Visit note: maker of small assembly cells

They need a three-axis linear gantry (X, Y and Z at right angles) to pick parts from a tray, carry them across and set them down. It is bolted to their machine frame. They fit the servos, cabinet and gripper, and want about 100 a year. Middle price class: they compare quotes, but won't accept play.

- Payload 10 kg at the tool face, its centre of mass up to 100 mm in front of that face.
- Usable travel between limit switches: 500 mm front to back, 250 mm across, 180 mm vertical.
- The tool face's middle must go from 60 mm below the frame's top to 120 mm above it.
- Speed 350 mm/s level and 150 mm/s vertical, level speed reached in 0.1 s. Repeatability 0.05 mm.
- Everything, moving parts included but without servos: 1,250 mm deep, 850 mm wide, 650 mm above the frame. The frame has a flat top and is open in the middle and at the back, with 200 mm free below.
- No more than 60 kg without servos.
- Servos, one per axis: 400 W, 3,000 rpm, 1.27 N m rated, 3.8 N m peak. Spigot 50 mm, four M5 on a 70 mm circle, shaft 14 x 30 mm. The vertical one has a 1.3 N m brake.
- Two limits and a home signal per axis. Wiring for the moving servos and all sensors comes ready laid, to one plug at the front. Metal that carries servo wiring must be earthed.
- Dry hall, some dust, small screws dropped now and then. Greasing without taking it apart.

Our side: the usual machine builder's shop, with sheet-metal work, welding, turning, milling, sawing and printing. Foundries, moulders, extruders, platers and motion-parts dealers are within reach.

**Design reasoning**

**What the brief asks of the structure**

The tool must dip below the frame's top, so the vertical axis hangs in the frame's opening, behind the bridge. That overhang is the main load case. With the tool face 230 mm behind the middle of the X carriages and the load 100 mm further, payload and ram (about 8 kg with its servo) tip the bridge by (10 × 0.33 + 8 × 0.18) × 9.81 = 46 N m.

**1. Two base modules, one of them driven**
- A single base module with a cantilevered beam saves a module, but twists under every sideways move. I use two, 540 mm between centres.
- Only the right one has a screw. At 3.5 m/s², with the saddle at the far left, bridge, saddle, ram and load lag with (15 × 0.27 + 24 × 0.415) × 3.5 = 49 N m of yaw, which the guides can take. A second screw would need a fourth servo or a cross shaft.
- Between the modules lie 540 − 120 = 420 mm. A 120 mm ram with 5 mm left at each side travels 290 mm. Y's bearing blocks are placed so that their buffers stop it there at any height.

**2. The Z body moves and its carriage stays**
- A fixed Z body would hang in the work for good. Here carriage is bolted to carriage through two 15 mm plates, and the whole body rises with the tool.
- The price is a moving mass of 8 kg, servo included, instead of a light carriage.

**3. The Y module is its own beam**
- A separate beam adds mass and another face to machine. Between the uprights only 362 mm are free. The body's floor alone, taken as a 5 mm plate 120 mm deep, sags 235 × 362³ / (48 × 69,000 × 720,000) = 0.005 mm. That leaves out twist, which governs here: the load hangs about 300 mm behind a section that is open at the back. The angle has to be worked out before release, and the floor thickened if it is too large.
- The uprights alone are a soft place too. The wide one, 12 mm thick, would lean by 40,000 × 94 / (69,000 × 178 × 12³ / 12) = 2 mrad, or 0.6 mm at the load. Two gussets in front of each upright stop that.

**4. Ball screws**
- A belt at 60 mm per turn would need 177 × 0.06 / 6.28 = 1.7 N m to hold the loaded ram, more than the brake or the servo's rated torque.
- X and Y get 16 x 10 screws: 350 mm/s is 2,100 rpm. A 5 mm lead would need 4,200 rpm, beyond the servo. The X thread is 742 mm long; with a root of about 13 mm its critical speed allows 15.1 × 10⁷ × 13 / 742² = 3,570 rpm.
- Z gets 16 x 5: 150 mm/s is 1,800 rpm, and holding takes 177 × 0.005 / 6.28 = 0.14 N m, about a ninth of the brake.
- Rated thrust at 90% efficiency is 1.27 × 6.28 / 0.01 × 0.9 = 720 N on X and Y, and 1,400 N on Z. Accelerating the bridge takes 140 N, and the screw's inertia ½ × 1.1 × 0.008² × 2,200 = 0.08 N m, or 45 N.
- An angular-contact pair at the motor end takes thrust both ways. The far bearing slides, because screw and body expand differently.
- The double disc coupling carries 5 N m against the 3.8 N m peak and takes 0.18 mm of offset. Dowels hold the motor register within 0.1 mm.

**5. Guides**
- Each module has two size 15 rails, 75 mm apart, and four blocks. If one X carriage took all 46 N m and all the yaw over its 66 mm block spacing, each block would see 350 N up or down and 370 N sideways, besides the weight and the lesser moments of beam, saddle and starts, against a rating of 11.4 kN.
- Each rail lies against a milled shoulder, and the left one's blocks against another under the carriage. With the dowels, these set the axes square.

**6. Keeping screws and dust out, grease in**
- A rigid cover spans each module. The carriage passes under it, with a raised ear at each side. Bellows would use up stroke at both ends.
- The slots beside the cover stay open, so this is a shield and no seal. Through them the block nipples are reached; a hole in the carriage's side leads to the nut's nipple.

**7. Cables that move on three axes**
- The chains have a 55 mm radius, 50.4 mm at the middle of a link. Chain cable for 7.5 diameters may then be 6.7 mm thick. Each moving servo therefore gets two cables, 6.5 mm for power and 4.9 mm for encoder and brake.
- X and Y have chains. On Z, four cables hang in a loop of 70 mm radius between two sheet guides. This saves the ram the links, at 37 g each.
- All of it ends in one polarised connector in the mouth of the X chain. The X servo stands still and takes its own lead.
- Earth leads run to the driven base module, cable bracket, Y chain bracket and ram. The ram's lead starts at the Y chain bracket, where the one through the Y chain ends: a single lead running past would leave the saddle's metal without earth.
- Toothed washers bond the tray, cable bracket, loop guides, loop arm and drive foot, as plain screws may sit on paint or anodising. The threads of their screws are cut after anodising, as its layer would insulate them too. The X chain bracket is zinc-plated, because paint would part it from the shell of the Y servo's socket, which earths it.
- Three inductive sensors per axis slide in a slot beside the screw. The limits switch 7 mm before the buffers.

**8. Processes at 100 a year**
- Bodies: one 6063 extrusion in three lengths, about 280 m a year, which pays for a die. Rail seats are milled. Covers and carriages are extruded too.
- Plates, blocks, housings, feet, uprights and gussets: milled 6061. Castings would need patterns and the same machining.
- Retainers and spacers: turned C45.
- Brackets, tray, flags and guides: laser-cut sheet, bent where needed, with radii of one thickness.
- Cable clamps: printed PA12, as 400 a year don't pay for a mould.
- Bought: rails, screws, bearings, couplings, buffers, chains, connectors, sensors.

**Order of assembly**
1. Fit rails and guide blocks to each body, after the sensors on the three driven ones.
2. Build the screw with nut, housing and bearing blocks on the bench. Lower it in and screw the fixed block down on its dowels.
3. Fit the carriage with its shoulder against the blocks. Tighten the nut near the fixed block, set the motor plate on its dowels, and tighten the floating block last, so that the screw finds its own line.
4. Add end plates and cover. On Z, the tool plate goes on before the cover.
5. Bolt down the driven base module, then the guide module, and set the risers on them.
6. Hang the Y module on the uprights. Fit the saddle plate, tray, Y chain and Y chain bracket before the Z module, which will cover the bracket's screws. Lock the ram before lifting the Z module, then bolt the module to the saddle plate.
7. Fit loop guides, loop arm, X chain and cables. Keep the ram locked to the saddle until its servo and brake are on.

For service, the far end plate and the cover's four screws come off, and the cover is drawn out lengthwise under the plate on the carriage. A driver then reaches the sensors beside the screw. The buyer has to do the same to clamp the coupling when a servo is fitted. On Z, with 200 mm free below, the cover comes out only part way: enough for the coupling and the upper sensor, but for the other two the module must come off the saddle plate.

**Check against the brief**
- Payload 10 kg: met on guide load, thrust and brake. Sag at the tool is to be tested.
- Travel: met, 560 x 276 x 200 mm between limits.
- Tool height: met, from 68 mm below to 132 mm above the frame's top.
- Speed and acceleration: met by calculation, with 2,100 and 1,800 rpm of the servo's 3,000, and 185 N of 720 N for a start at 0.35 / 0.1 = 3.5 m/s². The rest is left for friction, coupling and rotor.
- Repeatability 0.05 mm: to be tested.
- No play: open. The ball nuts are specified as plain C7 and the guide blocks as standard, neither with preload. Both must be ordered preloaded.
- Room: met. About 1,115 mm deep with the bridge at the back, about 750 mm wide, 569 mm high, and 135 mm below the frame's top.
- Mass: met on an estimate of 50.5 kg, to be weighed.
- Servo interface, sensors, single plug, greasing: met, with a 50 mm seat, four M5 on 70 mm and a 14 mm coupling bore, two limits and a home sensor per axis, one connector at the front, and all nipples reached with the covers on.
- Earthing: met. The driven base module, beam, tray, cable bracket, Y chain bracket, loop arm, ram and loop guides are earthed by leads and toothed washers, the socket holder and X chain bracket through their sockets' shells, and the drive foot through the X chain bracket.
- Dust and dropped screws: missed for screws, in doubt for dust. The covers shield rails and ball screws, but a small screw can fall through the 10 mm slots beside them, into the path of the guide blocks. Before release, brush strips must close these slots and part for the carriage and the grease gun. Their fit in the 2 mm between cover and carriage, their drag, and what they keep out, are to be tested.
- Price class: not costed. The parts list has to be priced at 100 a year before we quote.

**Trade-offs I accept**
- The load hangs 330 mm behind the middle of carriages whose guide blocks stand 66 mm apart, so small errors there grow at the tool.
- With one driven side, the guide module must be set parallel with care.
- The ram doesn't hold itself without its brake, and could sink onto a hand. Before release, each gantry needs a removable lock between ram and saddle, for whenever the servo is dismounted or someone works under the ram; it must leave the cover free to slide and, in case the drive is switched on, withstand the servo's peak thrust plus ram and load, 3.8 × 6.28 / 0.005 × 0.9 + 177 = 4,500 N. Where it takes hold is still to be worked out: the ram's side walls are 4 mm thick, and one M6 screw would press on them with 4,500 / (6 × 4) = 190 N/mm², about their yield strength. The model still lacks this lock and the brush strips.
- The cable diameters are worked out from their cores and must be confirmed with the supplier.

design.py (build123d, millimetres) builds the pieces and their assembly, and ends with product, the parts list, where each made piece names the folder of its shop programs. Its other words: bodies: what moves as one, the first standing still; joins: how the copies of a body hold; joints: a tree, each at 0 in the pose drawn; stops: copies that meet at the end of a range; loops: pins that close a linkage; couples: gears, screws, belts and cables; cables: drawn only; order: each copy with the way it comes from, and how far; show: about six seconds of the product at work; stands: false if it is held, hung or bolted down; mounted: what a wall, door or bench holds; carries: the load of its use; yearly: how many are made in a year; spec: the ratings, loads, sizes and flows of such a product; tools: tool points with their payload. Part 1 of 3:

FILE: design.py
"""XYZ gantry on four covered linear modules, in its bare version, without motors."""
import math
from collections import defaultdict
from typing import NamedTuple

from build123d import *


# ---- Module. In its own frame x runs across, y from the motor face to the far end, and z up from the underside.
WIDTH = 120
LENGTH = {"X": 850, "guide": 850, "Y": 650, "Z": 490}
LEAD = {"X": 10, "Y": 10, "Z": 5}
AXIS_Z = 41
SEAT_Z, RAIL_X, SHOULDER_X, SHOULDER_Z = 28, 37.5, 45, 31.5  # rail seats and their datum shoulders
TROUGH_X, TROUGH_Z = 25, 10
WALL_X, WALL_Z = 56, 55
DATUM_W, DATUM_H, DATUM_GAP, DATUM_PLAY = 2.5, 3, 32, 1  # the carriage's shoulder for one rail's blocks, and its room in the wall
CHAMBER_X, CHAMBER_FLOOR, CHAMBER_ROOF = 31, 6, 19
RELIEF_X, RELIEF_DEPTH, GROOVE_X = 32, 1, 44  # lengthwise steps in the underside
SLOT_Z, SLOT_MOUTH, SLOT_ROOM, SLOT_LIP, SLOT_DEPTH = 25, 4.4, 7.4, 1.8, 4  # side slot
SLOT_THREAD = 9.2  # depth of the threads in the floor of the beam's side slots
MOUNT_X, ACCESS_D = 50.5, 9  # mounting screws, and the holes that let their heads into the chambers
MOUNT_Y = {"X": range(130, 800, 160), "guide": range(130, 800, 160), "Y": (35, 99, 163, 557, 621), "Z": (398, 462)}
MOUNT_DOWELS = {"Y": ((-MOUNT_X, 131), (MOUNT_X, 67)), "Z": ((-MOUNT_X, 430), (MOUNT_X, 430))}
MOTOR_PLATE_T, END_PLATE_T, PLATE_TOP, PLATE_BEVEL = 10, 6, 75, 0.8
PLATE_LIFT = 0.3  # motor and end plates stand clear of the mounting face, so that the body alone bears on frame and uprights
PLATE_NOTCH_D, PLATE_NOTCH_DEPTH = 5, 3
SPIGOT_D, MOTOR_PCD, MOTOR_SHAFT_D, MOTOR_SHAFT_L = 50, 70, 14, 30  # flange and shaft of a frame 60 servo, 400 W
END_SCREWS = ((49.5, 25), (26.5, 6))  # x and z
END_DOWEL = (37.5, 23.5)
COVER_TOP, COVER_T, COVER_FLAT, COVER_X, COVER_EDGE_Z, COVER_LIP_Z, COVER_PLAY = 74, 2.5, 36, 46, 70.5, 66, 0.5
RIB_X, RIB_W, GUTTER_PLAY = 33.5, 3.5, 2  # the ribs under the cover, and the room round them in the carriage
COVER_SCREW_X, COVER_SCREW_IN = 19, 7
CARRIAGE_L, CARRIAGE_Z, CARRIAGE_TOP, CARRIAGE_BACK = 130, 56, 78, 69
EAR_X, EAR_HOLE_X, EAR_DOWEL_Y, EAR_NEAR, EAR_FAR = 48, 54, 10, 33, 58
NOTCH_X, NOTCH_Y, NOTCH_R = 17, -33, 6  # room for the nut's flange and nipple
NOZZLE_D, NIPPLE_CUP = 5.5, 8  # the way for a grease gun's 5 mm nozzle, and the height of the nipple's cup
BLOCK_Y, BLOCK_SCREW_Z, HOUSING_SCREW_Z = 33, 61.5, 63.5  # guide blocks and screw seats in the carriage
HOUSING_W, HOUSING_Y, HOUSING_L, HOUSING_Z, HOUSING_TOP, HOUSING_PLAY = 40, -37, 48, 21, 60, 0.4
NUT_PLAY, HOUSING_THREAD = 0.4, 9.7  # the nut's room to line up with the fixed bearing, and the depth of the threads above its seat
COUPLING_BAY, FIXED_L, FLOATING_L, BLOCK_PLAY = 64, 30, 22, 0.2  # from the motor face to the fixed block, and the bearing blocks
TOWER_X, WING_Z, WING_SCREW_X, WING_SCREW_IN = 32.5, 44, 39, 5.5
FIXED_BEARING, FLOATING_BEARING = (12, 28, 8, 17.1), (10, 26, 8, 15.1)  # 7001 and 6000: bore, outside, width, inner ring
LIP_D, LEAD_IN = 23, 0.5
RETAINER_D, RETAINER_T, RETAINER_SPIGOT, RETAINER_SPIGOT_D, RETAINER_BORE, RETAINER_PCD = 48, 4, 2.5, 27.9, 17, 38
RETAINER_GAP = 0.5  # its flange stands off the block, so that the screws clamp the outer rings
SPACER_D, SPACER_BORE, SPACER_L, SPACER_BEVEL = 16, 12.05, 7.5, 0.3
BUFFER_X, BUFFER_Z, BUFFER_D, BUFFER_L = 25, 62, 15, 12  # a pair gives 3 mm under 6 J, and 3.3 mm under Z's peak thrust
FLAG_W, FLAG_L, FLAG_T, FLAG_SCREW_X, FLAG_GAP = 38, 52, 3, 12.5, 1  # the sensors' steel target
OVERTRAVEL, HOME_GAP = 7, 40  # from a limit sensor's switching point to the buffer, and to the home sensor's
SENSOR_X, SENSOR_L, SENSOR_W, SENSOR_H, SENSOR_SCREW_Y, SENSOR_SEAT = -14, 28, 10, 6, 9, 3  # in a slot beside the screw
SLOT_NUT_L, SLOT_NUT_PLAY = 26, 0.2
HUB_X, HUB_FROM_HOME, HUB_L, HUB_W, HUB_SCREW_Y, HUB_LANES, PLUG_L = 14, 75, 24, 16, 4, (10, 18), 12
OUTLET_Y, OUTLET_Z, OUTLET_D, RAM_OUTLET = {"X": 24, "Y": 82}, 15, 9, (12, 100)  # the way out for the hub's lead, which lets its plug through
FIRST_CLIP, CLIP_PITCH = {"X": 120, "Y": 150, "Z": 200}, 80

# ---- Bought guides and screws
RAIL_W, RAIL_H, RAIL_WAIST, RAIL_PITCH, RAIL_END, RAIL_HEAD, RAIL_SINK = 15, 15, 11, 60, 6, 7.5, 5.3
GUIDE_W, GUIDE_H, GUIDE_GAP, GUIDE_L, GUIDE_STEEL, GUIDE_HOLES = 34, 28, 4.3, 61.4, 39.4, 26
BLOCK_PORT_Z, BLOCK_NIPPLE_AIM = 21, 40  # each block's nipple looks out and up through the slot beside the cover
SCREW_D, JOURNAL_L, JOURNAL_THREAD, STUB_D, SHAFT_GAP, TAIL_L, CLIP_D, CLIP_W = 16, 36, 14, 10, 1, 11, 9.6, 1.1
NUT_D, NUT_FLANGE_D, NUT_FLANGE_T, NUT_PCD, NUT_L = 28, 48, 10, 38, {10: 57, 5: 50}
LOCK_NUT_AF, LOCK_NUT_T, COUPLING_D, COUPLING_Y, COUPLING_L, COUPLING_HUB = 19, 8, 34, 7.5, 38, 12

# ---- Bridge and saddle
SPAN = 540
RAM_GAP = 5  # between the ram and a base module when Y meets its buffers
PLACE = {"X": 268, "guide": 268, "Y": 335, "Z": 325}
FOOT_W, PLATE_T, SINK_M6 = 132, 12, 6.5
FOOT_TAIL = 10  # the drive foot reaches back for its cable clamp
UPRIGHT_Y, UPRIGHT_H, UPRIGHT_REACH, UPRIGHT_DOWEL_X = 20, 150, 112, 20  # the wide upright reaches further inward
GUSSET_X, GUSSET_T, GUSSET_H, GUSSET_FOOT, GUSSET_HEAD = 40, 15, 138, 80, 45
GUSSET_BAR, WINDOW_TOP, WINDOW_R = 18, 116, 6
GUSSET_FOOT_SCREWS, GUSSET_BACK_SCREWS = (-66, -32), (30, 70, 126)
BEAM_X, BEAM_Z = 338, 184  # the Y module's motor face and middle
ADAPTER_W, ADAPTER_T, ADAPTER_R, ADAPTER_SINK, ADAPTER_JOIN = 164, 15, 6, 9.5, (72, 36)
SADDLE_BELOW, SADDLE_ABOVE, RAM_PLATE_H = 63, 78, 100
TOOL_PLATE_L, TOOL_PLATE_Y, TOOL_PITCH = 90, 430, 60  # tool face: four M6 on a square and two dowel holes

# ---- Drag chains (25 x 57 inside, R55) and wiring
PITCH, CHAIN_H, CHAIN_W, CHAIN_IN_H, CHAIN_IN_W, CHAIN_BEND, CHAIN_RISE = 47, 35, 72, 25, 57, 50, 112
CHEEK_T, BAR_T, BAR_L, PIN_D, PIN_HEAD = 3.6, 2.5, 22, 10, 14
END_L, END_FLOOR, END_SHORT_FLOOR, FIXED_HOLES, MOVING_HOLE, MOVING_HOLE_Y = 50, 4, 36, (22, 31), 27, 20
END_WINDOW_X, END_WINDOW_L = -31.5, 24  # the cables' way through an end bracket's side
BUSH_D, BUSH_L, BUSH_END_Z, BUSH_SIDE_X, BUSH_SIDE_Z = 4.5, 4, 7, (-43, -28), 12  # threaded bushes in the end brackets
TEETH, TOOTH_W, TOOTH_T, TIE_X, TIE_W, TIE_T = (-18, 0, 18), 10, 3, -9, 3.6, 1.2  # strain relief
LINKS = {"X": 21, "Y": 16}
X_CHAIN_X, X_CHAIN_FIXED, X_CHAIN_MOVING, Y_CHAIN_FIXED, Y_CHAIN_MOVING = 377, 60, 253, 254, 15  # end pivots
TRAY_L, TRAY_W, TRAY_H, TRAY_SCREWS = 608, 80, 22, (-270, -100, 50, 200)
TRAY_WALL_END, STRIP_W = 262, 46  # the back wall ends short of the cables; a strip lifts the tray clear of the Y carriage
THIN, THICK, CORNER_R = 2, 4, 2  # sheet gauges, each bent at a radius of one thickness, and the radius of free corners
SHELF_L, SHELF_DROP, SHELF_SCREWS = 68, 36, (-44, -16)  # X chain bracket
TAB_X, TAB_SET, TAB_DROP, TAB_SOCKET = 36, 10, 54, (60, 37.5)  # its tab for the Y servo's socket
ARM_X, ARM_W, ARM_REACH, ARM_DROP, ARM_SCREWS, ARM_SCREW_Z = 31, 35, 100, 120, (9, 26), 66  # Y chain bracket
ARM_EARTH_X, ARM_EARTHS = 19, (42, 62)  # its earth points, below the shelf
RISER_X, RISER_Y, RISER_REACH, RISER_H, RISER_SCREWS = 285, 382, 67, 109, (-10, 8)  # the cable bracket behind the beam
RISER_CLAMP, RISER_EARTH_X, RISER_EARTHS, RISER_NOTCH = 101, -11, (38, 52), 10  # what it carries, and a way to one of the beam's screws
LOOP_ARM_H, LOOP_ARM_L, LOOP_ARM_GAP, LOOP_ARM_FALL = 24, 247, 5, 44  # the arm that leads the Z cables round the ram
PAD_TOP, PAD_H, PAD_SLANT, HANGER_DROP = -11, 17, 20, 26  # its pad on the Y chain bracket, and the tab for its clamp
FLANGE_TIE, WEB_TIES = 50, (0.3, 0.75)  # its cable ties: along the front flange, and as shares of the web
LOOP_Z = 185  # the bottom of the Z loop, which runs between z = 108 and 215
LOOP_GUIDE_L, LOOP_GUIDE_H, LOOP_GUIDE_HEM, LOOP_GUIDE_GAP = 192, 100, 12, 26  # two cheeks on the ram keep the Z loop from swinging sideways
LOOP_GUIDE_FOOT, LOOP_GUIDE_SCREW = 38, (32, 70)  # each one's foot reaches out to a land of the ram's underside
HOLDER_W, HOLDER_L, HOLDER_H, HOLDER_Y, HOLDER_SOCKET_Z, HOLDER_SCREWS = 34, 36, 37, 26, 21, (16, 28)
SOCKET_D, SOCKET_HOLE, SOCKET_NECK, SOCKET_TAIL = 20, 20.3, 11, 40  # servo coupler with an M20 x 1.5 neck, closed shell and gland
GLAND_D, GLAND_AF = 16, 17  # its gland, whose seal has a hole for each of a servo's two cables
M8_NECK, M8_COLLAR, M8_BARREL, M8_ELBOW, M8_BOOT = 5, 3, 7, 16.5, 18  # sensor socket and its angled plug
INLET_X, INLET_L, INLET_BOOT, INLET_SCREW_Y = 32, 16, 6, 20  # the harness connector in the X chain's mouth
SIGNAL_PAIRS, SIGNAL_PITCH = 3, 2  # a servo's contacts in that connector and in its socket: encoder supply, encoder data and brake
SERVO_D, ENCODER_D, TRUNK_D, TAIL_D, LEAD_D, EARTH_D, CABLE_SQUEEZE = 6.5, 4.9, 4, 3, 2, 5, 0.6  # cables
RING_HOLE, RING_B, RING_T, RING_F, RING_H, RING_BARREL, RING_BARRELL, RING_SLEEVE = 4.3, 9.5, 1, 8.3, 13.5, 5.6, 6.2, 6.7  # ring terminal M4 for 4 to 6 mm2
WASHER_T, BASE_EARTH, RAM_EARTH = 0.8, (76, 14), (20, 111)  # earth points
CLAMP_W, CLAMP_L, CLAMP_T, CLAMP_PITCH = 38, 14, 12, 28
GROOVES = {ENCODER_D: 8.25, SERVO_D: 2.55, TRUNK_D: -3.7, EARTH_D: -8.2}  # each cable's place across a clamp
IN_GLAND = {ENCODER_D: 3.7, SERVO_D: -2.5}  # and across a servo socket's gland
FOOT_CLAMP, FOOT_TURN, RAM_CLAMP = (56, 53), 33, (7, 160)
BUNDLE_R = {ENCODER_D: 24, SERVO_D: 24, TRUNK_D: 17, EARTH_D: 15}  # the bends of cables that run side by side

# ---- Holes, fits and fasteners; all screws but those on toothed washers go in with medium threadlocker
THREAD_PITCH, FINE_THREAD = {3: 0.5, 4: 0.7, 5: 0.8, 6: 1, 10: 1}, 10
CLEARANCE = {3: 3.4, 4: 4.5, 5: 5.5, 6: 6.6}
COUNTERBORE = {4: 8, 5: 10, 6: 11}
COUNTERSINK, REAM_BEVEL = {3: 6.8, 4: 9}, 0.3
DOWEL_D, DOWEL_L, DOWEL_PRESS, DOWEL_SLIP = 5, 12, 4.98, 5.03
PLASTIC_PRESS = 0.04
CAP_HEAD = {3: (5.5, 2.5), 4: (7, 3), 5: (8.5, 4), 6: (10, 5)}  # ISO 4762: head and key
BUTTON_HEAD = {3: (5.7, 2), 4: (7.6, 2.5), 5: (9.5, 3)}  # ISO 7380: head and key

# ---- Sizes that follow from the others
HALF = WIDTH / 2
TOWER_TOP = COVER_TOP - COVER_T
DATUM_X = RAIL_X + GUIDE_W / 2
Y_REACH = SPAN // 2 - WIDTH - RAM_GAP  # Y's bearing blocks stand so that their buffers keep the ram between the base modules at any height
FIXED_Y = {m: COUPLING_BAY for m in LENGTH} | {"Y": BEAM_X - Y_REACH - CARRIAGE_L // 2 - BUFFER_L - FIXED_L}
FLOATING_Y = {m: length - END_PLATE_T - FLOATING_L for m, length in LENGTH.items()} | {"Y": BEAM_X + Y_REACH + CARRIAGE_L // 2 + BUFFER_L}
SEAT_DEPTH = RETAINER_SPIGOT - RETAINER_GAP + 2 * FIXED_BEARING[2]
THREAD_Y = {m: y + SEAT_DEPTH for m, y in FIXED_Y.items()}
STUB_L = {m: y - JOURNAL_L - MOTOR_SHAFT_L - SHAFT_GAP for m, y in THREAD_Y.items()}
RAIL_Y = {m: y + FIXED_L + 1 for m, y in FIXED_Y.items()}
RAIL_L = {m: y - 1 - RAIL_Y[m] for m, y in FLOATING_Y.items()}
THREAD_L = {m: y + 2 - THREAD_Y[m] for m, y in FLOATING_Y.items()}
TRAVEL = {m: (FIXED_Y[m] + FIXED_L + BUFFER_L + CARRIAGE_L / 2, y - BUFFER_L - CARRIAGE_L / 2) for m, y in FLOATING_Y.items()}
FLANGE_Y = HOUSING_Y - NUT_FLANGE_T
FLAG_Y = HOUSING_Y + FLAG_GAP + FLAG_L / 2
FOOT_TOP = CARRIAGE_TOP + PLATE_T
BEAM_Y = PLACE["X"] + UPRIGHT_Y + PLATE_T
SADDLE_X = BEAM_X - PLACE["Y"]
SADDLE_Y = BEAM_Y + CARRIAGE_TOP + ADAPTER_T  # where the two adapter plates meet
SHELF_W = X_CHAIN_X + CHAIN_W / 2 - (SPAN + FOOT_W) / 2
SHELF_Y = X_CHAIN_MOVING - END_SHORT_FLOOR
TRAY_Z = BEAM_Z + HALF + THIN
ARM_Z = TRAY_Z + THIN + CHAIN_RISE
LOOP_ARM_X, LOOP_ARM_Y, LOOP_ARM_Z = SADDLE_X - HALF - LOOP_ARM_GAP - SERVO_D - THICK, SADDLE_Y - THICK, ARM_Z + 2
LOOP_X = SADDLE_X - RAM_CLAMP[0]
LOOP_GUIDE_Y = RAM_CLAMP[1] + (CLAMP_L + LOOP_GUIDE_L) / 2  # the guides butt against the ram's clamp
INLET_W = CHAIN_IN_W - 0.4
INLET_SIDE = X_CHAIN_X - INLET_W / 2

SIDES = (-1, 1)
RIGHT, LEFT, BACK, FRONT, UP, DOWN = (1, 0, 0), (-1, 0, 0), (0, 1, 0), (0, -1, 0), (0, 0, 1), (0, 0, -1)
STANDING, HANGING = (Align.CENTER, Align.CENTER, Align.MIN), (Align.CENTER, Align.CENTER, Align.MAX)


# ======== Sketch and hole helpers
class Holes(NamedTuple):
    """A pattern of like holes: their mouths, and the way that their face looks."""
    kind: str  # drill, tap, ream, counterbore or countersink
    size: float  # the diameter, or the screw's size for tap, counterbore and countersink
    depth: float
    face: tuple
    mouths: list
    through: bool = True
    sink: float = 0


def facing(point, way):
    return Plane(origin=point, z_dir=way).location


def section_at(y):
    """The plane across a module at y; it looks toward the motor."""
    return Plane.XZ.offset(-y)


def rounded(corners):
    """A face through corners (x, y) or (x, y, radius)."""
    with BuildSketch(mode=Mode.PRIVATE) as sketch:
        Polygon(*[c[:2] for c in corners], align=None)
        for x, y, radius in (c for c in corners if len(c) == 3):
            fillet(sketch.vertices().sort_by_distance((x, y, 0))[0], radius)
    return sketch.sketch


def both_halves(half, middle=()):
    return [*half, *middle, *[(-c[0], *c[1:]) for c in reversed(half)]]


def band(circles, grow):
    """The face inside a taut band round circles (x, y, radius), which are listed counter-clockwise."""
    def touch(circle, angle):
        return Vector(circle[:2]) + Vector(math.cos(angle), math.sin(angle)) * (circle[2] + grow)

    pairs = list(zip(circles, circles[1:] + circles[:1]))
    normals = [math.atan2(b[1] - a[1], b[0] - a[0]) - math.acos((a[2] - b[2]) / math.dist(a[:2], b[:2])) for a, b in pairs]
    with BuildSketch(mode=Mode.PRIVATE) as sketch:
        with BuildLine():
            for (a, b), before, angle in zip(pairs, normals[-1:] + normals, normals):
                ThreePointArc(touch(a, before), touch(a, before + (angle - before) % math.tau / 2), touch(a, angle))
                Line(touch(a, angle), touch(b, angle))
        make_face()
    return sketch.sketch


def square_pattern(pcd, y):
    """Four places at 45 degrees round the screw's axis."""
    reach = pcd / 2 * math.cos(math.radians(45))
    return [(i * reach, y, AXIS_Z + k * reach) for i in SIDES for k in SIDES]


def cut_holes(patterns):
    for h in patterns.values():
        with Locations(*[facing(mouth, h.face) for mouth in h.mouths]):
            d = CLEARANCE[h.size] if h.kind.startswith("counter") else h.size
            Cylinder(d / 2, h.depth, align=HANGING, mode=Mode.SUBTRACT)
            if h.kind == "counterbore":
                Cylinder(COUNTERBORE[h.size] / 2, h.sink, align=HANGING, mode=Mode.SUBTRACT)
            if h.kind == "countersink":
                Cone(d / 2, COUNTERSINK[h.size] / 2, (COUNTERSINK[h.size] - d) / 2, align=HANGING, mode=Mode.SUBTRACT)
            if h.kind == "ream":
                Cone(d / 2, d / 2 + REAM_BEVEL, REAM_BEVEL, align=HANGING, mode=Mode.SUBTRACT)
            if h.kind in ("tap", "ream") and not h.through:
                Cylinder(pilot(h)[0] / 2, pilot(h)[1], align=HANGING, mode=Mode.SUBTRACT)


def pilot(h):
    """Diameter and depth of the drilled hole that a tap or reamer follows."""
    if h.kind == "tap":
        return h.size - THREAD_PITCH[h.size], h.depth + 2 * THREAD_PITCH[h.size]
    return round(h.size) - 0.2, h.depth + 1


def cut_seat(d, y, depth, face, leads=(0,)):
    """A bore on the screw's axis, with a lead-in at its mouth (0) or at both ends (0, 1)."""
    with Locations(facing((0, y, AXIS_Z), face)):
        Cylinder(d / 2, depth, align=HANGING, mode=Mode.SUBTRACT)
        with Locations(*[Location((0, 0, -depth * end), (180 * end, 0, 0)) for end in leads]):
            Cone(d / 2, d / 2 + LEAD_IN, LEAD_IN, align=HANGING, mode=Mode.SUBTRACT)


# ======== The modules' pieces
def rail_screw_places(module):
    first = RAIL_END + (RAIL_L[module] - 2 * RAIL_END) % RAIL_PITCH // 2
    return range(first, RAIL_L[module] - first + 1, RAIL_PITCH)


def sensor_places(module):
    """Near limit, home and far limit, as the maker sets them."""
    near, far = TRAVEL[module]
    limit = far + FLAG_Y + FLAG_L / 2 - OVERTRAVEL
    return near + FLAG_Y - FLAG_L / 2 + OVERTRAVEL, limit - HOME_GAP, limit


def hub_place(module):
    return sensor_places(module)[1] - HUB_FROM_HOME


def end_screw_places(y):
    return [(s * x, y, z) for x, z in END_SCREWS for s in SIDES]


def end_dowel_places():
    return [(s * END_DOWEL[0], MOTOR_PLATE_T, END_DOWEL[1]) for s in SIDES]


def wing_places(y, z, fixed):
    """Screws of a bearing block that starts at y."""
    return [(s * WING_SCREW_X, y + along, z) for s in SIDES for along in (WING_SCREW_IN, (FIXED_L if fixed else FLOATING_L) - WING_SCREW_IN)]


def slot_corners():
    """A T-slot's corners: across it, and in from its face."""
    half = [(SLOT_MOUTH / 2, 0), (SLOT_MOUTH / 2, SLOT_LIP), (SLOT_ROOM / 2, SLOT_LIP), (SLOT_ROOM / 2, SLOT_DEPTH)]
    return [(-across, depth) for across, depth in half] + half[::-1]


def body_section(stock=0):
    """The extrusion; stock is what it brings for milling the rail seats."""
    rebate_x, rebate_z = DATUM_X + DATUM_W + DATUM_PLAY, CARRIAGE_Z - DATUM_H - DATUM_PLAY
    underside = [(RELIEF_X - 2, RELIEF_DEPTH), (RELIEF_X + 2, 0), (GROOVE_X - 1.5, 0), (GROOVE_X, RELIEF_DEPTH), (GROOVE_X + 1.5, 0), (HALF - 2, 0), (HALF, 2)]
    half = [*underside, *[(HALF - depth, SLOT_Z + across, 0.4) for across, depth in slot_corners()],
            (HALF, WALL_Z, 1), (rebate_x, WALL_Z, 0.5), (rebate_x, rebate_z, 0.5), (WALL_X, rebate_z, 0.5), (WALL_X, SHOULDER_Z, 0.5),
            (SHOULDER_X - stock, SHOULDER_Z), (SHOULDER_X - stock, SEAT_Z + stock), (TROUGH_X, SEAT_Z + stock), (TROUGH_X, TROUGH_Z, 2)]
    sensor_slot = [(SENSOR_X - across, TROUGH_Z - depth, 0.4) for across, depth in slot_corners()]
    with BuildSketch(mode=Mode.PRIVATE) as section:
        add(rounded(both_halves(half, sensor_slot)))
        with Locations(*[(s * (CHAMBER_X + WALL_X) / 2, (CHAMBER_FLOOR + CHAMBER_ROOF) / 2) for s in SIDES]):
            RectangleRounded(WALL_X - CHAMBER_X, CHAMBER_ROOF - CHAMBER_FLOOR, 1, mode=Mode.SUBTRACT)
    return section.sketch


def body_holes(module):
    deck, far = SEAT_Z - CHAMBER_ROOF, LENGTH[module] - END_PLATE_T
    mounts = [(s * MOUNT_X, y) for s in SIDES for y in MOUNT_Y[module]]
    holes = {
        "rail": Holes("tap", 4, deck, UP, [(s * RAIL_X, RAIL_Y[module] + y, SEAT_Z) for s in SIDES for y in rail_screw_places(module)]),
        "bearing block": Holes("tap", 5, deck, UP, wing_places(FIXED_Y[module], SEAT_Z, True) + wing_places(FLOATING_Y[module], SEAT_Z, False)),
        "block dowel": Holes("ream", DOWEL_PRESS, deck, UP, [(s * WING_SCREW_X, FIXED_Y[module] + FIXED_L / 2, SEAT_Z) for s in SIDES]),
        "access": Holes("drill", ACCESS_D, SHOULDER_Z - CHAMBER_ROOF, UP, [(x, y, SHOULDER_Z) for x, y in mounts]),
        "mounting": Holes("drill", CLEARANCE[5], CHAMBER_FLOOR, UP, [(x, y, CHAMBER_FLOOR) for x, y in mounts]),
        "near end": Holes("tap", 4, 12, FRONT, end_screw_places(MOTOR_PLATE_T), False),
        "far end": Holes("tap", 4, 12, BACK, end_screw_places(far), False),
    }
    wall, floor = HALF - WALL_X, TROUGH_Z - RELIEF_DEPTH
    if module in LEAD:
        holes["plate dowel"] = Holes("ream", DOWEL_PRESS, DOWEL_L / 2, FRONT, end_dowel_places(), False)
        holes["hub"] = Holes("tap", 3, 6, UP, [(HUB_X, hub_place(module) + s * HUB_SCREW_Y, TROUGH_Z) for s in SIDES], False)
    if module in OUTLET_Y:
        holes["outlet"] = Holes("drill", OUTLET_D, HALF - TROUGH_X + 2, RIGHT, [(HALF, OUTLET_Y[module], OUTLET_Z)])
    if module in MOUNT_DOWELS:
        holes["mounting dowel"] = Holes("ream", DOWEL_SLIP, CHAMBER_FLOOR, DOWN, [(x, y, 0) for x, y in MOUNT_DOWELS[module]])
    if module == "X":
        holes["earth"] = Holes("tap", 4, wall, RIGHT, [(HALF, *BASE_EARTH)])
    if module == "Y":
        holes["socket"] = Holes("tap", FINE_THREAD, M8_NECK, RIGHT, holes["outlet"].mouths)
        holes["tray"] = Holes("tap", 4, SLOT_THREAD, LEFT, [(SLOT_DEPTH - HALF, BEAM_X - x, SLOT_Z) for h in TRAY_HOLES.values() for x, _, _ in h.mouths], False)
        holes["bracket"] = Holes("tap", 4, SLOT_THREAD, RIGHT, [(HALF - SLOT_DEPTH, BEAM_X - RISER_X - x, SLOT_Z) for x in RISER_SCREWS], False)
    if module == "Z":
        holes["socket"] = Holes("tap", FINE_THREAD, floor, DOWN, [(*RAM_OUTLET, RELIEF_DEPTH)])
        holes["earth"] = Holes("tap", 4, floor, DOWN, [(*RAM_EARTH, RELIEF_DEPTH)])
        holes["holder"] = Holes("tap", 4, floor, DOWN, [(0, HOLDER_Y + y, RELIEF_DEPTH) for y in HOLDER_SCREWS])
        holes["clamp"] = Holes("tap", 4, floor, DOWN, [(RAM_CLAMP[0] + s * CLAMP_PITCH / 2, RAM_CLAMP[1], RELIEF_DEPTH) for s in SIDES])
        holes["loop guide"] = Holes("tap", 4, CHAMBER_FLOOR, DOWN, [(RAM_CLAMP[0] + s * (LOOP_GUIDE_GAP / 2 + x), LOOP_GUIDE_Y + y, 0) for s in SIDES for x, y, _ in LOOP_GUIDE_HOLES["body"].mouths])
    return holes


def module_body(module):
    with BuildPart() as body:
        with BuildSketch(section_at(MOTOR_PLATE_T)):
            add(body_section())
        extrude(amount=LENGTH[module] - MOTOR_PLATE_T - END_PLATE_T, dir=BACK)
        if module == "Z":  # the ram's underside lies open to the hand, so its end edges are broken down to the plates
            chamfer(body.edges().filter_by(Axis.X).group_by(Axis.Z)[0], PLATE_LIFT)
        cut_holes(body_holes(module))
    return body.part


def make_x_body():
    return module_body("X")


def make_guide_body():
    return module_body("guide")


def make_y_body():
    return module_body("Y")


def make_z_body():
    return module_body("Z")


def cover_section():
    inside = COVER_X - COVER_T
    return rounded(both_halves([(RIB_X, TOWER_TOP, 0.4), (RIB_X, COVER_LIP_Z, 0.5), (RIB_X + RIB_W, COVER_LIP_Z, 0.5), (RIB_X + RIB_W, TOWER_TOP - 0.5, 0.5),
                                (inside, COVER_EDGE_Z - 1.8, 0.5), (inside, COVER_LIP_Z, 0.5),
                                (COVER_X, COVER_LIP_Z, 0.5), (COVER_X, COVER_EDGE_Z, 2), (COVER_FLAT, COVER_TOP, 10)]))


def cover_ends(module):
    return MOTOR_PLATE_T + COVER_PLAY, LENGTH[module] - END_PLATE_T - COVER_PLAY


def cover_holes(module):
    rows = FIXED_Y[module] + COVER_SCREW_IN, FLOATING_Y[module] + FLOATING_L - COVER_SCREW_IN
    return {"cover": Holes("drill", CLEARANCE[4], COVER_T, UP, [(s * COVER_SCREW_X, y, COVER_TOP) for y in rows for s in SIDES])}


def module_cover(module):
    start, end = cover_ends(module)
    with BuildPart() as cover:
        with BuildSketch(section_at(start)):
            add(cover_section())
        extrude(amount=end - start, dir=BACK)
        cut_holes(cover_holes(module))
    return cover.part


def make_x_cover():
    return module_cover("X")


def make_y_cover():
    return module_cover("Y")


def make_z_cover():
    return module_cover("Z")


def plate_outline():
    return rounded(both_halves([(HALF, PLATE_LIFT, 4), (HALF, WALL_Z + 1, 2), (HALF - 7, WALL_Z + 5, 8), (COVER_X + 1.5, PLATE_TOP - 3.5, 3), (COVER_FLAT, PLATE_TOP, 10)]))


MOTOR_PLATE_HOLES = {
    "motor": Holes("tap", 5, MOTOR_PLATE_T, BACK, square_pattern(MOTOR_PCD, MOTOR_PLATE_T)),
    "dowel": Holes("ream", DOWEL_SLIP, DOWEL_L / 2 + 0.5, BACK, end_dowel_places(), False),  # they hold the register within 0.1 of the screw's axis
    "body": Holes("counterbore", 4, MOTOR_PLATE_T, FRONT, end_screw_places(0), sink=4.5),
}
END_PLATE_HOLES = {"body": Holes("countersink", 4, END_PLATE_T, FRONT, end_screw_places(0))}


def make_motor_plate():
    with BuildPart() as plate:
        with BuildSketch(section_at(0)):
            add(plate_outline())
        extrude(amount=MOTOR_PLATE_T, dir=BACK)
        chamfer(plate.faces().sort_by(Axis.Y)[0].edges(), PLATE_BEVEL)
        cut_seat(SPIGOT_D, 0, MOTOR_PLATE_T, FRONT)
        cut_holes(MOTOR_PLATE_HOLES)
    return plate.part


def make_end_plate():
    with BuildPart() as plate:
        with BuildSketch(section_at(0)):
            add(plate_outline())
        extrude(amount=END_PLATE_T, dir=BACK)
        chamfer(plate.faces().sort_by(Axis.Y)[0].edges(), PLATE_BEVEL)
        with BuildSketch(section_at(0)):  # notches in line with the body's side slots
            with Locations(*[(s * HALF, SLOT_Z) for s in SIDES]):
                SlotOverall(2 * PLATE_NOTCH_DEPTH, PLATE_NOTCH_D)
        extrude(amount=END_PLATE_T, dir=BACK, mode=Mode.SUBTRACT)
        cut_holes(END_PLATE_HOLES)
    return plate.part


def block_outline():
    """A bearing block before its wings are stepped down: it lies between the rail shoulders, with a belly in the trough."""
    side = SHOULDER_X - BLOCK_PLAY
    return rounded(both_halves([(14, SEAT_Z - 7, 2), (21, SEAT_Z, 8), (side, SEAT_Z, 0.5), (side, TOWER_TOP)]))


def block_holes(fixed):
    length = FIXED_L if fixed else FLOATING_L
    holes = {
        "wing": Holes("drill", CLEARANCE[5], WING_Z - SEAT_Z, UP, wing_places(0, WING_Z, fixed)),
        "cover": Holes("tap", 4, 9, UP, [(s * COVER_SCREW_X, COVER_SCREW_IN if fixed else length - COVER_SCREW_IN, TOWER_TOP) for s in SIDES], False),
        "buffer": Holes("tap", 4, 8, BACK if fixed else FRONT, [(s * BUFFER_X, length * fixed, BUFFER_Z) for s in SIDES], False),
    }
    if fixed:
        holes["dowel"] = Holes("ream", DOWEL_SLIP, WING_Z - SEAT_Z, UP, [(s * WING_SCREW_X, length / 2, WING_Z) for s in SIDES])
        holes["retainer"] = Holes("tap", 4, 10, FRONT, square_pattern(RETAINER_PCD, 0), False)
    return holes


def block_blank(length):
    with BuildPart(mode=Mode.PRIVATE) as blank:
        with BuildSketch(section_at(0)):
            add(block_outline())
            with Locations(*[(s * SHOULDER_X, TOWER_TOP) for s in SIDES]):
                Rectangle(2 * (SHOULDER_X - TOWER_X), 2 * (TOWER_TOP - WING_Z), mode=Mode.SUBTRACT)
        extrude(amount=length, dir=BACK)
    return blank.part


def make_fixed_block():
    with BuildPart() as block:
        add(block_blank(FIXED_L))
        cut_seat(FIXED_BEARING[1], 0, SEAT_DEPTH, FRONT)  # H7
        cut_seat(LIP_D, FIXED_L, FIXED_L, BACK)
        cut_holes(block_holes(True))
    return block.part


def make_floating_block():
    with BuildPart() as block:
        add(block_blank(FLOATING_L))
        cut_seat(FLOATING_BEARING[1], 0, FLOATING_L, FRONT, (0, 1))  # H7, the outer ring may slide
        cut_holes(block_holes(False))
    return block.part


RETAINER_HOLES = {"screw": Holes("drill", CLEARANCE[4], RETAINER_T, DOWN, [(x, z - AXIS_Z, -RETAINER_T) for x, _, z in square_pattern(RETAINER_PCD, 0)])}


def make_retainer():
    with BuildPart() as retainer:
        Cylinder(RETAINER_D / 2, RETAINER_T, align=HANGING)
        Cylinder(RETAINER_SPIGOT_D / 2, RETAINER_SPIGOT, align=STANDING)
        chamfer(retainer.edges().sort_by(Axis.Z)[-1], LEAD_IN)
        Hole(RETAINER_BORE / 2)  # a gap seal round the spacer
        Cylinder(LIP_D / 2, RETAINER_SPIGOT, align=STANDING, mode=Mode.SUBTRACT)  # it bears on the outer ring only
        cut_holes(RETAINER_HOLES)
    return retainer.part


def make_spacer():
    with BuildPart() as spacer:
        Cylinder(SPACER_D / 2, SPACER_L, align=STANDING)
        Hole(SPACER_BORE / 2)
        chamfer(spacer.edges().filter_by(GeomType.CIRCLE), SPACER_BEVEL)
    return spacer.part


def carriage_section(stock=0):
    """The extrusion: a plate under the cover, with a raised ear at each side and a datum shoulder under the left one. Stock lies on the faces that are milled."""
    channel, low, high = (HOUSING_W + HOUSING_PLAY) / 2 - stock, CARRIAGE_Z - stock, CARRIAGE_TOP + stock
    gutter, back, crest = COVER_LIP_Z - GUTTER_PLAY, RIB_X - GUTTER_PLAY, CARRIAGE_Z - DATUM_H
    top = both_halves([(HALF, high), (EAR_X, high), (EAR_X, gutter, 1), (back, gutter, 1), (back, CARRIAGE_BACK, 1)])
    shoulder = [(-HALF, CARRIAGE_Z), (-DATUM_X - DATUM_W, CARRIAGE_Z), (-DATUM_X - DATUM_W, crest, 0.5), (stock - DATUM_X, crest), (stock - DATUM_X, low)]
    return rounded([*top, *shoulder, *both_halves([(-channel, low), (-channel, HOUSING_TOP - stock)]), (HALF, low)])


def housing_places(z, dowels=False):
    return [(s * 15, HOUSING_Y + y, z) for s in SIDES for y in ((32,) if dowels else (21, 43))]


def block_screw_places(across, z):
    return [(s * (RAIL_X + across * GUIDE_HOLES / 2), i * BLOCK_Y + k * GUIDE_HOLES / 2, z) for s in SIDES for i in SIDES for k in SIDES]


def ear_places(along, z):
    return [(s * EAR_HOLE_X, y, z) for s in SIDES for y in along]


def ear_dowel_places(z):
    return [(s * EAR_HOLE_X, s * EAR_DOWEL_Y, z) for s in SIDES]


CARRIAGE_HOLES = {
    "inner block": Holes("counterbore", 4, CARRIAGE_BACK - CARRIAGE_Z, UP, block_screw_places(-1, CARRIAGE_BACK), sink=CARRIAGE_BACK - BLOCK_SCREW_Z),
    "outer block": Holes("counterbore", 4, CARRIAGE_TOP - CARRIAGE_Z, UP, block_screw_places(1, CARRIAGE_TOP), sink=CARRIAGE_TOP - BLOCK_SCREW_Z),
    "housing": Holes("counterbore", 5, CARRIAGE_BACK - HOUSING_TOP, UP, housing_places(CARRIAGE_BACK), sink=CARRIAGE_BACK - HOUSING_SCREW_Z),
    "ear": Holes("tap", 6, 13, UP, ear_places((-EAR_NEAR, 0, EAR_NEAR, EAR_FAR), CARRIAGE_TOP), False),
    "ear dowel": Holes("ream", DOWEL_PRESS, CARRIAGE_TOP - CARRIAGE_Z, UP, ear_dowel_places(CARRIAGE_TOP)),
    "housing dowel": Holes("ream", DOWEL_SLIP, CARRIAGE_BACK - HOUSING_TOP, DOWN, housing_places(HOUSING_TOP, True)),
    "nozzle": Holes("drill", NOZZLE_D, HALF - NOTCH_X, RIGHT, [(HALF, FLANGE_Y - NIPPLE_CUP, AXIS_Z + NUT_PCD / 2)]),
}


def make_carriage():
    with BuildPart() as carriage:
        with BuildSketch(section_at(0)):
            add(carriage_section())
        extrude(amount=CARRIAGE_L / 2, both=True)
        with BuildSketch(Plane.XY.offset(CARRIAGE_Z)):
            with Locations((0, -CARRIAGE_L / 2)):
                RectangleRounded(2 * NOTCH_X, CARRIAGE_L + 2 * NOTCH_Y, NOTCH_R)
        extrude(amount=CARRIAGE_TOP - CARRIAGE_Z, mode=Mode.SUBTRACT)
        with Locations((-DATUM_X, 0, CARRIAGE_Z)):  # the shoulder is parted between the two blocks, for a dowel hole
            Box(4 * DATUM_W, DATUM_GAP, DATUM_H, align=HANGING, mode=Mode.SUBTRACT)
        cut_holes(CARRIAGE_HOLES)
    return carriage.part


HOUSING_HOLES = {
    "nut": Holes("tap", 5, 12, FRONT, square_pattern(NUT_PCD, HOUSING_Y), False),
    "carriage": Holes("tap", 5, HOUSING_THREAD, UP, housing_places(HOUSING_TOP), False),
    "dowel": Holes("ream", DOWEL_PRESS, DOWEL_L / 2, UP, housing_places(HOUSING_TOP, True), False),
    "flag": Holes("tap", 3, 7, DOWN, [(s * FLAG_SCREW_X, FLAG_Y, HOUSING_Z) for s in SIDES], False),
}


def housing_outline():
    return rounded(both_halves([(HOUSING_W / 2, HOUSING_Z, 1), (HOUSING_W / 2, HOUSING_TOP, 1)]))


def make_nut_housing():
    with BuildPart() as housing:
        with BuildSketch(section_at(HOUSING_Y)):
            add(housing_outline())
        extrude(amount=HOUSING_L, dir=BACK)
        cut_seat(NUT_D + NUT_PLAY, HOUSING_Y, HOUSING_L, FRONT)  # the nut bears on its flange, and the screw centres it
        cut_holes(HOUSING_HOLES)
    return housing.part


FLAG_HOLES = {"screw": Holes("countersink", 3, FLAG_T, DOWN, [(s * FLAG_SCREW_X, 0, 0) for s in SIDES])}


def make_sensor_flag():
    with BuildPart() as flag:
        with BuildSketch():
            RectangleRounded(FLAG_W, FLAG_L, FLAG_T)
        extrude(amount=FLAG_T)
        cut_holes(FLAG_HOLES)
    return flag.part


# ======== Risers. A foot's origin lies on the middle of its carriage; uprights and gussets stand on z = 0 and meet at y = 0.
def foot_holes(driven):
    under_upright = UPRIGHT_Y + PLATE_T / 2
    holes = {
        "carriage": Holes("counterbore", 6, PLATE_T, UP, ear_places((-EAR_NEAR, 0, EAR_FAR), PLATE_T), sink=SINK_M6),
        "carriage dowel": Holes("ream", DOWEL_SLIP, DOWEL_L / 2 + 1, DOWN, ear_dowel_places(0), False),
        "upright": Holes("counterbore", 6, PLATE_T, DOWN, [(x, under_upright, 0) for x in (-GUSSET_X, 0, GUSSET_X)], sink=SINK_M6),
        "gusset": Holes("counterbore", 6, PLATE_T, DOWN, [(s * GUSSET_X, UPRIGHT_Y + y, 0) for s in SIDES for y in GUSSET_FOOT_SCREWS], sink=SINK_M6),
        "upright dowel": Holes("ream", DOWEL_PRESS, DOWEL_L / 2, UP, [(s * UPRIGHT_DOWEL_X, under_upright, PLATE_T) for s in SIDES], False),
    }
    if driven:
        holes["clamp"] = Holes("tap", 4, PLATE_T, UP, [(FOOT_CLAMP[0], FOOT_CLAMP[1] + s * CLAMP_PITCH / 2, PLATE_T) for s in SIDES])
        holes["bracket"] = Holes("tap", 5, 11, RIGHT, [(FOOT_W / 2, y, PLATE_T / 2) for y in SHELF_SCREWS], False)
    return holes


def foot_outline(driven):
    return rounded(both_halves([(FOOT_W / 2, -CARRIAGE_L / 2, 2), (FOOT_W / 2, CARRIAGE_L / 2 + FOOT_TAIL * driven, 2)]))


def flat_plate(outline, thickness, holes):
    with BuildPart() as plate:
        with BuildSketch():
            add(outline)
        extrude(amount=thickness)
        cut_holes(holes)
    return plate.part


def make_drive_foot():
    return flat_plate(foot_outline(True), PLATE_T, foot_holes(True))


def make_guide_foot():
    return flat_plate(foot_outline(False), PLATE_T, foot_holes(False))


def upright_outline(wide):
    left = -UPRIGHT_REACH if wide else -FOOT_W / 2
    return rounded([(left, 0), (FOOT_W / 2, 0), (FOOT_W / 2, UPRIGHT_H, 1), (left, UPRIGHT_H, 1)])


def upright_holes(wide):
    middle = SPAN / 2 if wide else -SPAN / 2

    def under_beam(places):
        return [(BEAM_X - y - middle, PLATE_T, BEAM_Z - FOOT_TOP - x) for x, y in places if (BEAM_X - y) * middle > 0]

    holes = {
        "beam": Holes("tap", 5, PLATE_T, BACK, under_beam([(s * MOUNT_X, y) for s in SIDES for y in MOUNT_Y["Y"]])),
        "gusset": Holes("counterbore", 6, PLATE_T, BACK, [(s * GUSSET_X, PLATE_T, z) for s in SIDES for z in GUSSET_BACK_SCREWS], sink=SINK_M6),
        "foot": Holes("tap", 6, 13, DOWN, [(x, PLATE_T / 2, 0) for x in (-GUSSET_X, 0, GUSSET_X)], False),
        "foot dowel": Holes("ream", DOWEL_SLIP, DOWEL_L / 2 + 1, DOWN, [(s * UPRIGHT_DOWEL_X, PLATE_T / 2, 0) for s in SIDES], False),
    }
    if wide:
        holes["beam dowel"] = Holes("ream", DOWEL_PRESS, PLATE_T, BACK, under_beam(MOUNT_DOWELS["Y"]))
    return holes


def upright(wide):
    with BuildPart() as plate:
        with BuildSketch(section_at(0)):
            add(upright_outline(wide))
        extrude(amount=PLATE_T, dir=BACK)
        cut_holes(upright_holes(wide))
    return plate.part


def make_wide_upright():
    return upright(True)


def make_narrow_upright():
    return upright(False)


def gusset_outline():
    return rounded([(-GUSSET_FOOT, 0), (0, 0), (0, GUSSET_H), (-GUSSET_HEAD, GUSSET_H, 3)])


def gusset_window():
    lean = math.atan((GUSSET_FOOT - GUSSET_HEAD) / GUSSET_H)
    low, high = (GUSSET_T / math.cos(lean) - GUSSET_FOOT + z * math.tan(lean) for z in (GUSSET_BAR, WINDOW_TOP))
    return rounded([(y, z, WINDOW_R) for y, z in ((low, GUSSET_BAR), (-GUSSET_BAR, GUSSET_BAR), (-GUSSET_BAR, WINDOW_TOP), (high, WINDOW_TOP))])


GUSSET_HOLES = {
    "foot": Holes("tap", 6, 12.5, DOWN, [(0, y, 0) for y in GUSSET_FOOT_SCREWS], False),
    "upright": Holes("tap", 6, GUSSET_BAR, BACK, [(0, 0, z) for z in GUSSET_BACK_SCREWS[:-1]]),  # these open into the window
    "head": Holes("tap", 6, 13, BACK, [(0, 0, GUSSET_BACK_SCREWS[-1])], False),
}


def make_gusset():
    with BuildPart() as gusset:
        with BuildSketch(Plane.YZ):
            add(gusset_outline())
            add(gusset_window(), mode=Mode.SUBTRACT)
        extrude(amount=GUSSET_T / 2, both=True)
        cut_holes(GUSSET_HOLES)
    return gusset.part


# ======== Adapter plates, each drawn on its own carriage, and the tool plate under the Z body
def adapter_holes():
    return {
        "carriage": Holes("counterbore", 6, ADAPTER_T, UP, ear_places((-EAR_NEAR, 0, EAR_NEAR), ADAPTER_T), sink=ADAPTER_SINK),
        "carriage dowel": Holes("ream", DOWEL_SLIP, ADAPTER_T, UP, ear_dowel_places(ADAPTER_T)),
    }


SADDLE_PLATE_HOLES = adapter_holes() | {
    "ram plate": Holes("tap", 6, ADAPTER_T, UP, [(i * ADAPTER_JOIN[1], k * ADAPTER_JOIN[0], ADAPTER_T) for i in SIDES for k in SIDES]),
    "ram plate dowel": Holes("ream", DOWEL_PRESS, DOWEL_L / 2, UP, [(0, s * ADAPTER_JOIN[0], ADAPTER_T) for s in SIDES], False),
    "bracket": Holes("tap", 5, ADAPTER_T, UP, [(-ARM_SCREW_Z, SADDLE_X - ARM_X - x, ADAPTER_T) for x in ARM_SCREWS]),
}
RAM_PLATE_HOLES = adapter_holes() | {
    "saddle plate": Holes("drill", CLEARANCE[6], ADAPTER_T, UP, [(i * ADAPTER_JOIN[0], k * ADAPTER_JOIN[1], ADAPTER_T) for i in SIDES for k in SIDES]),
    "saddle plate dowel": Holes("ream", DOWEL_SLIP, ADAPTER_T, UP, [(s * ADAPTER_JOIN[0], 0, ADAPTER_T) for s in SIDES]),
}
TOOL_PLATE_HOLES = {
    "body": Holes("tap", 5, PLATE_T, UP, [(s * MOUNT_X, y - TOOL_PLATE_Y, PLATE_T) for s in SIDES for y in MOUNT_Y["Z"]]),
    "body dowel": Holes("ream", DOWEL_PRESS, DOWEL_L / 2, UP, [(x, y - TOOL_PLATE_Y, PLATE_T) for x, y in MOUNT_DOWELS["Z"]], False),
    "tool": Holes("tap", 6, PLATE_T, UP, [(i * TOOL_PITCH / 2, k * TOOL_PITCH / 2, PLATE_T) for i in SIDES for k in SIDES]),
    "tool dowel": Holes("ream", DOWEL_PRESS, PLATE_T, UP, [(0, s * TOOL_PITCH / 2, PLATE_T) for s in SIDES]),
}

def saddle_plate_outline():
    return rounded([(x, s * ADAPTER_W / 2, ADAPTER_R) for x, s in ((-SADDLE_ABOVE, -1), (SADDLE_BELOW, -1), (SADDLE_BELOW, 1), (-SADDLE_ABOVE, 1))])


def ram_plate_outline():
    return rounded(both_halves([(ADAPTER_W / 2, s * RAM_PLATE_H / 2, ADAPTER_R) for s in SIDES]))


def tool_plate_outline():
    return rounded(both_halves([(HALF - 2, s * TOOL_PLATE_L / 2, 4) for s in SIDES]))


def make_saddle_plate():
    return flat_plate(saddle_plate_outline(), ADAPTER_T, SADDLE_PLATE_HOLES)


def make_ram_plate():
    return flat_plate(ram_plate_outline(), ADAPTER_T, RAM_PLATE_HOLES)


def make_tool_plate():
    return flat_plate(tool_plate_outline(), PLATE_T, TOOL_PLATE_HOLES)


# ======== Sheet pieces and the cable clamp
def angle_section(along, down, t):
    """A bent angle with its outer corner at the origin, one leg along +x and one along -y."""
    return rounded([(0, 0, 2 * t), (0, -down), (t, -down), (t, -t, t), (along, -t), (along, 0)])


def round_corners(builder, places):
    fillet([builder.edges().sort_by_distance(place)[0] for place in places], CORNER_R)


TRAY_HOLES = {
    "beam": Holes("drill", CLEARANCE[4], THIN, UP, [(x, 0, THIN) for x in TRAY_SCREWS]),
    "chain": Holes("drill", CLEARANCE[4], THIN, UP, [(Y_CHAIN_FIXED + x, 0, THIN) for x in FIXED_HOLES]),
}
X_BRACKET_HOLES = {
    "chain": Holes("tap", 4, THICK, UP, [(SHELF_W - CHAIN_W / 2 + s * MOVING_HOLE_Y, END_SHORT_FLOOR - MOVING_HOLE, 0) for s in SIDES]),
    "foot": Holes("drill", CLEARANCE[5], THICK, RIGHT, [(THICK, PLACE["X"] + y - SHELF_Y, CARRIAGE_TOP + PLATE_T / 2 - CHAIN_RISE) for y in SHELF_SCREWS]),
    "socket": Holes("drill", SOCKET_HOLE, THICK, BACK, [(TAB_SOCKET[0], SHELF_L + TAB_SET, -TAB_SOCKET[1])]),
}
Y_BRACKET_HOLES = {
    "chain": Holes("tap", 4, THICK, UP, [(Y_CHAIN_MOVING + MOVING_HOLE - ARM_X, BEAM_Y + SLOT_Z - SADDLE_Y - THICK + s * MOVING_HOLE_Y, 0) for s in SIDES]),
    "saddle": Holes("drill", CLEARANCE[5], THICK, BACK, [(x, 0, BEAM_Z + ARM_SCREW_Z - ARM_Z) for x in ARM_SCREWS]),
    "loop arm": Holes("tap", 5, THICK, BACK, [(x, 0, LOOP_ARM_Z + PAD_TOP - PAD_H / 2 - ARM_Z) for x in ARM_SCREWS]),
    "earth": Holes("tap", 4, THICK, FRONT, [(ARM_EARTH_X, -THICK, -z) for z in ARM_EARTHS]),
}
CABLE_BRACKET_HOLES = {  # it is drawn upside down
    "beam": Holes("drill", CLEARANCE[4], THICK, UP, [(CLAMP_W / 2 - x, BEAM_Y + SLOT_Z - RISER_Y, 0) for x in RISER_SCREWS]),
    "earth": Holes("tap", 4, THICK, BACK, [(CLAMP_W / 2 - RISER_EARTH_X, 0, -z) for z in RISER_EARTHS]),
    "clamp": Holes("tap", 4, THICK, BACK, [((CLAMP_W + s * CLAMP_PITCH) / 2, 0, -RISER_CLAMP) for s in SIDES]),
}
HANGER = (LOOP_ARM_L - THICK, CLAMP_L / 2 - LOOP_ARM_FALL - HANGER_DROP, LOOP_X - LOOP_ARM_X)  # the seat of the clamp that the Z loop hangs from
LOOP_ARM_HOLES = {  # its web lies flat: x runs back beside the ram, y up, and z along the flanges
    "bracket": Holes("drill", CLEARANCE[5], THICK, LEFT, [(0, PAD_TOP - PAD_H / 2, ARM_X + x - LOOP_ARM_X) for x in ARM_SCREWS]),
    "clamp": Holes("tap", 4, THICK, RIGHT, [(LOOP_ARM_L, HANGER[1], HANGER[2] + s * CLAMP_PITCH / 2) for s in SIDES]),
}
LOOP_GUIDE_HOLES = {"body": Holes("drill", CLEARANCE[4], THIN, DOWN, [(LOOP_GUIDE_SCREW[0], s * LOOP_GUIDE_SCREW[1], -THIN) for s in SIDES])}
HOLDER_HOLES = {
    "body": Holes("drill", CLEARANCE[4], THIN, DOWN, [(0, y, -THIN) for y in HOLDER_SCREWS]),
    "socket": Holes("drill", SOCKET_HOLE, THIN, FRONT, [(0, 0, -HOLDER_SOCKET_Z)]),
}


def make_chain_tray():
    side = TRAY_W / 2
    with BuildPart() as tray:
        with BuildSketch(Plane.YZ):
            add(rounded([(-side, 0, 2 * THIN), (side, 0, 2 * THIN), (side, TRAY_H), (side - THIN, TRAY_H),
                         (side - THIN, THIN, THIN), (THIN - side, THIN, THIN), (THIN - side, TRAY_H), (-side, TRAY_H)]))
        extrude(amount=TRAY_L / 2, both=True)
        with Locations((TRAY_WALL_END, side - 3 * THIN, 0)):
            Box(TRAY_L, TRAY_W, TRAY_H, align=Align.MIN, mode=Mode.SUBTRACT)
        round_corners(tray, [(x, k * (side - THIN / 2), TRAY_H) for k, end in zip(SIDES, (TRAY_L / 2, TRAY_WALL_END)) for x in (-TRAY_L / 2, end)])
        cut_holes(TRAY_HOLES)
    return tray.part


def strip_outline():
    return rounded(both_halves([(TRAY_L / 2, s * STRIP_W / 2, CORNER_R) for s in SIDES]))


def make_tray_strip():
    with BuildPart() as strip:
        with BuildSketch():
            add(strip_outline())
        extrude(amount=THIN)
        cut_holes(TRAY_HOLES)
    return strip.part


def make_x_chain_bracket():
    with BuildPart() as bracket:
        with BuildSketch(section_at(0)):
            add(angle_section(SHELF_W, SHELF_DROP, THICK))
        extrude(amount=SHELF_L, dir=BACK)
        with BuildSketch(Plane(origin=(TAB_X, SHELF_L + TAB_SET, 0), x_dir=FRONT, z_dir=LEFT)):
            add(angle_section(TAB_SET, TAB_DROP, THICK))
        extrude(amount=SHELF_W - TAB_X, dir=RIGHT)
        round_corners(bracket, [(SHELF_W, 0, -THICK / 2), *[(THICK / 2, y, -SHELF_DROP) for y in (0, SHELF_L)],
                                *[(x, SHELF_L + TAB_SET - THICK / 2, -TAB_DROP) for x in (TAB_X, SHELF_W)]])
        cut_holes(X_BRACKET_HOLES)
    return bracket.part


def plain_angle(reach, drop, width, holes):
    with BuildPart() as bracket:
        with BuildSketch(Plane(origin=(0, 0, 0), x_dir=FRONT, z_dir=LEFT)):
            add(angle_section(reach, drop, THICK))
        extrude(amount=width, dir=RIGHT)
        round_corners(bracket, [(x, *tip) for x in (0, width) for tip in ((-reach, -THICK / 2), (-THICK / 2, -drop))])
        cut_holes(holes)
    return bracket.part


def make_y_chain_bracket():
    return plain_angle(ARM_REACH, ARM_DROP, ARM_W, Y_BRACKET_HOLES)


def bracket_notch():
    """How far the notch goes into the cable bracket's edge, and the height of its middle."""
    return RISER_X + CLAMP_W / 2 - BEAM_X + MOUNT_Y["Y"][0] + RISER_NOTCH / 2, HALF + THICK - MOUNT_X


def make_cable_bracket():
    depth, height = bracket_notch()
    with BuildPart() as bracket:
        add(plain_angle(RISER_REACH, RISER_H, CLAMP_W, CABLE_BRACKET_HOLES))
        with BuildSketch(section_at(0)):
            with Locations((0, -height)):
                RectangleRounded(2 * depth, RISER_NOTCH, CORNER_R)
        extrude(amount=THICK, mode=Mode.SUBTRACT)
    return bracket.part


def loop_arm_web():
    """Corners (x, y) of the web's lower edge, which falls toward the back."""
    return [(2 * THICK, 0), (3 * THICK, 0), (LOOP_ARM_L - 3 * THICK, -LOOP_ARM_FALL), (LOOP_ARM_L - 2 * THICK, -LOOP_ARM_FALL)]


def loop_arm_flanges():
    """Corners (y, z) of the front and the back flange, from the lower edge at the bend round to the upper one."""
    root, pad, tip, low = 2 * THICK, ARM_X - LOOP_ARM_X - PAD_SLANT / 4, ARM_X + ARM_W - LOOP_ARM_X, PAD_TOP - PAD_H
    front = [(0, root), (0, pad - 2 * PAD_SLANT, THICK), (low, pad - PAD_SLANT / 4, THICK), (low, tip, CORNER_R), (PAD_TOP, tip, CORNER_R),
             (PAD_TOP, pad, THICK), (LOOP_ARM_H, pad - PAD_SLANT, THICK), (LOOP_ARM_H, root)]
    near, far = (HANGER[2] + s * CLAMP_W / 2 for s in SIDES)
    back = [(0, root), (0, near, THICK), (-HANGER_DROP, near, CORNER_R), (-HANGER_DROP, far, CORNER_R), (LOOP_ARM_H, far, LOOP_ARM_H), (LOOP_ARM_H, root)]
    return front, [(y - LOOP_ARM_FALL, *rest) for y, *rest in back]


def make_loop_arm():
    edge = loop_arm_web()
    with BuildPart() as arm:
        with BuildSketch():
            Polygon(*edge, *[(x, y + LOOP_ARM_H) for x, y in reversed(edge)], align=None)
        extrude(amount=THICK)
        for flange, x, (root, y), align in zip(loop_arm_flanges(), (0, LOOP_ARM_L - THICK), (edge[0], edge[-1]), (Align.MAX, Align.MIN)):
            with BuildSketch(section_at(y)):  # the bend
                with Locations((root, 2 * THICK)):
                    Circle(2 * THICK)
                    Circle(THICK, mode=Mode.SUBTRACT)
                    Rectangle(2 * THICK, 2 * THICK, align=(align, Align.MAX), mode=Mode.INTERSECT)
            extrude(amount=LOOP_ARM_H, dir=BACK)
            with BuildSketch(Plane.YZ.offset(x)):
                add(rounded(flange))
            extrude(amount=THICK, dir=RIGHT)
        cut_holes(LOOP_ARM_HOLES)
    return arm.part
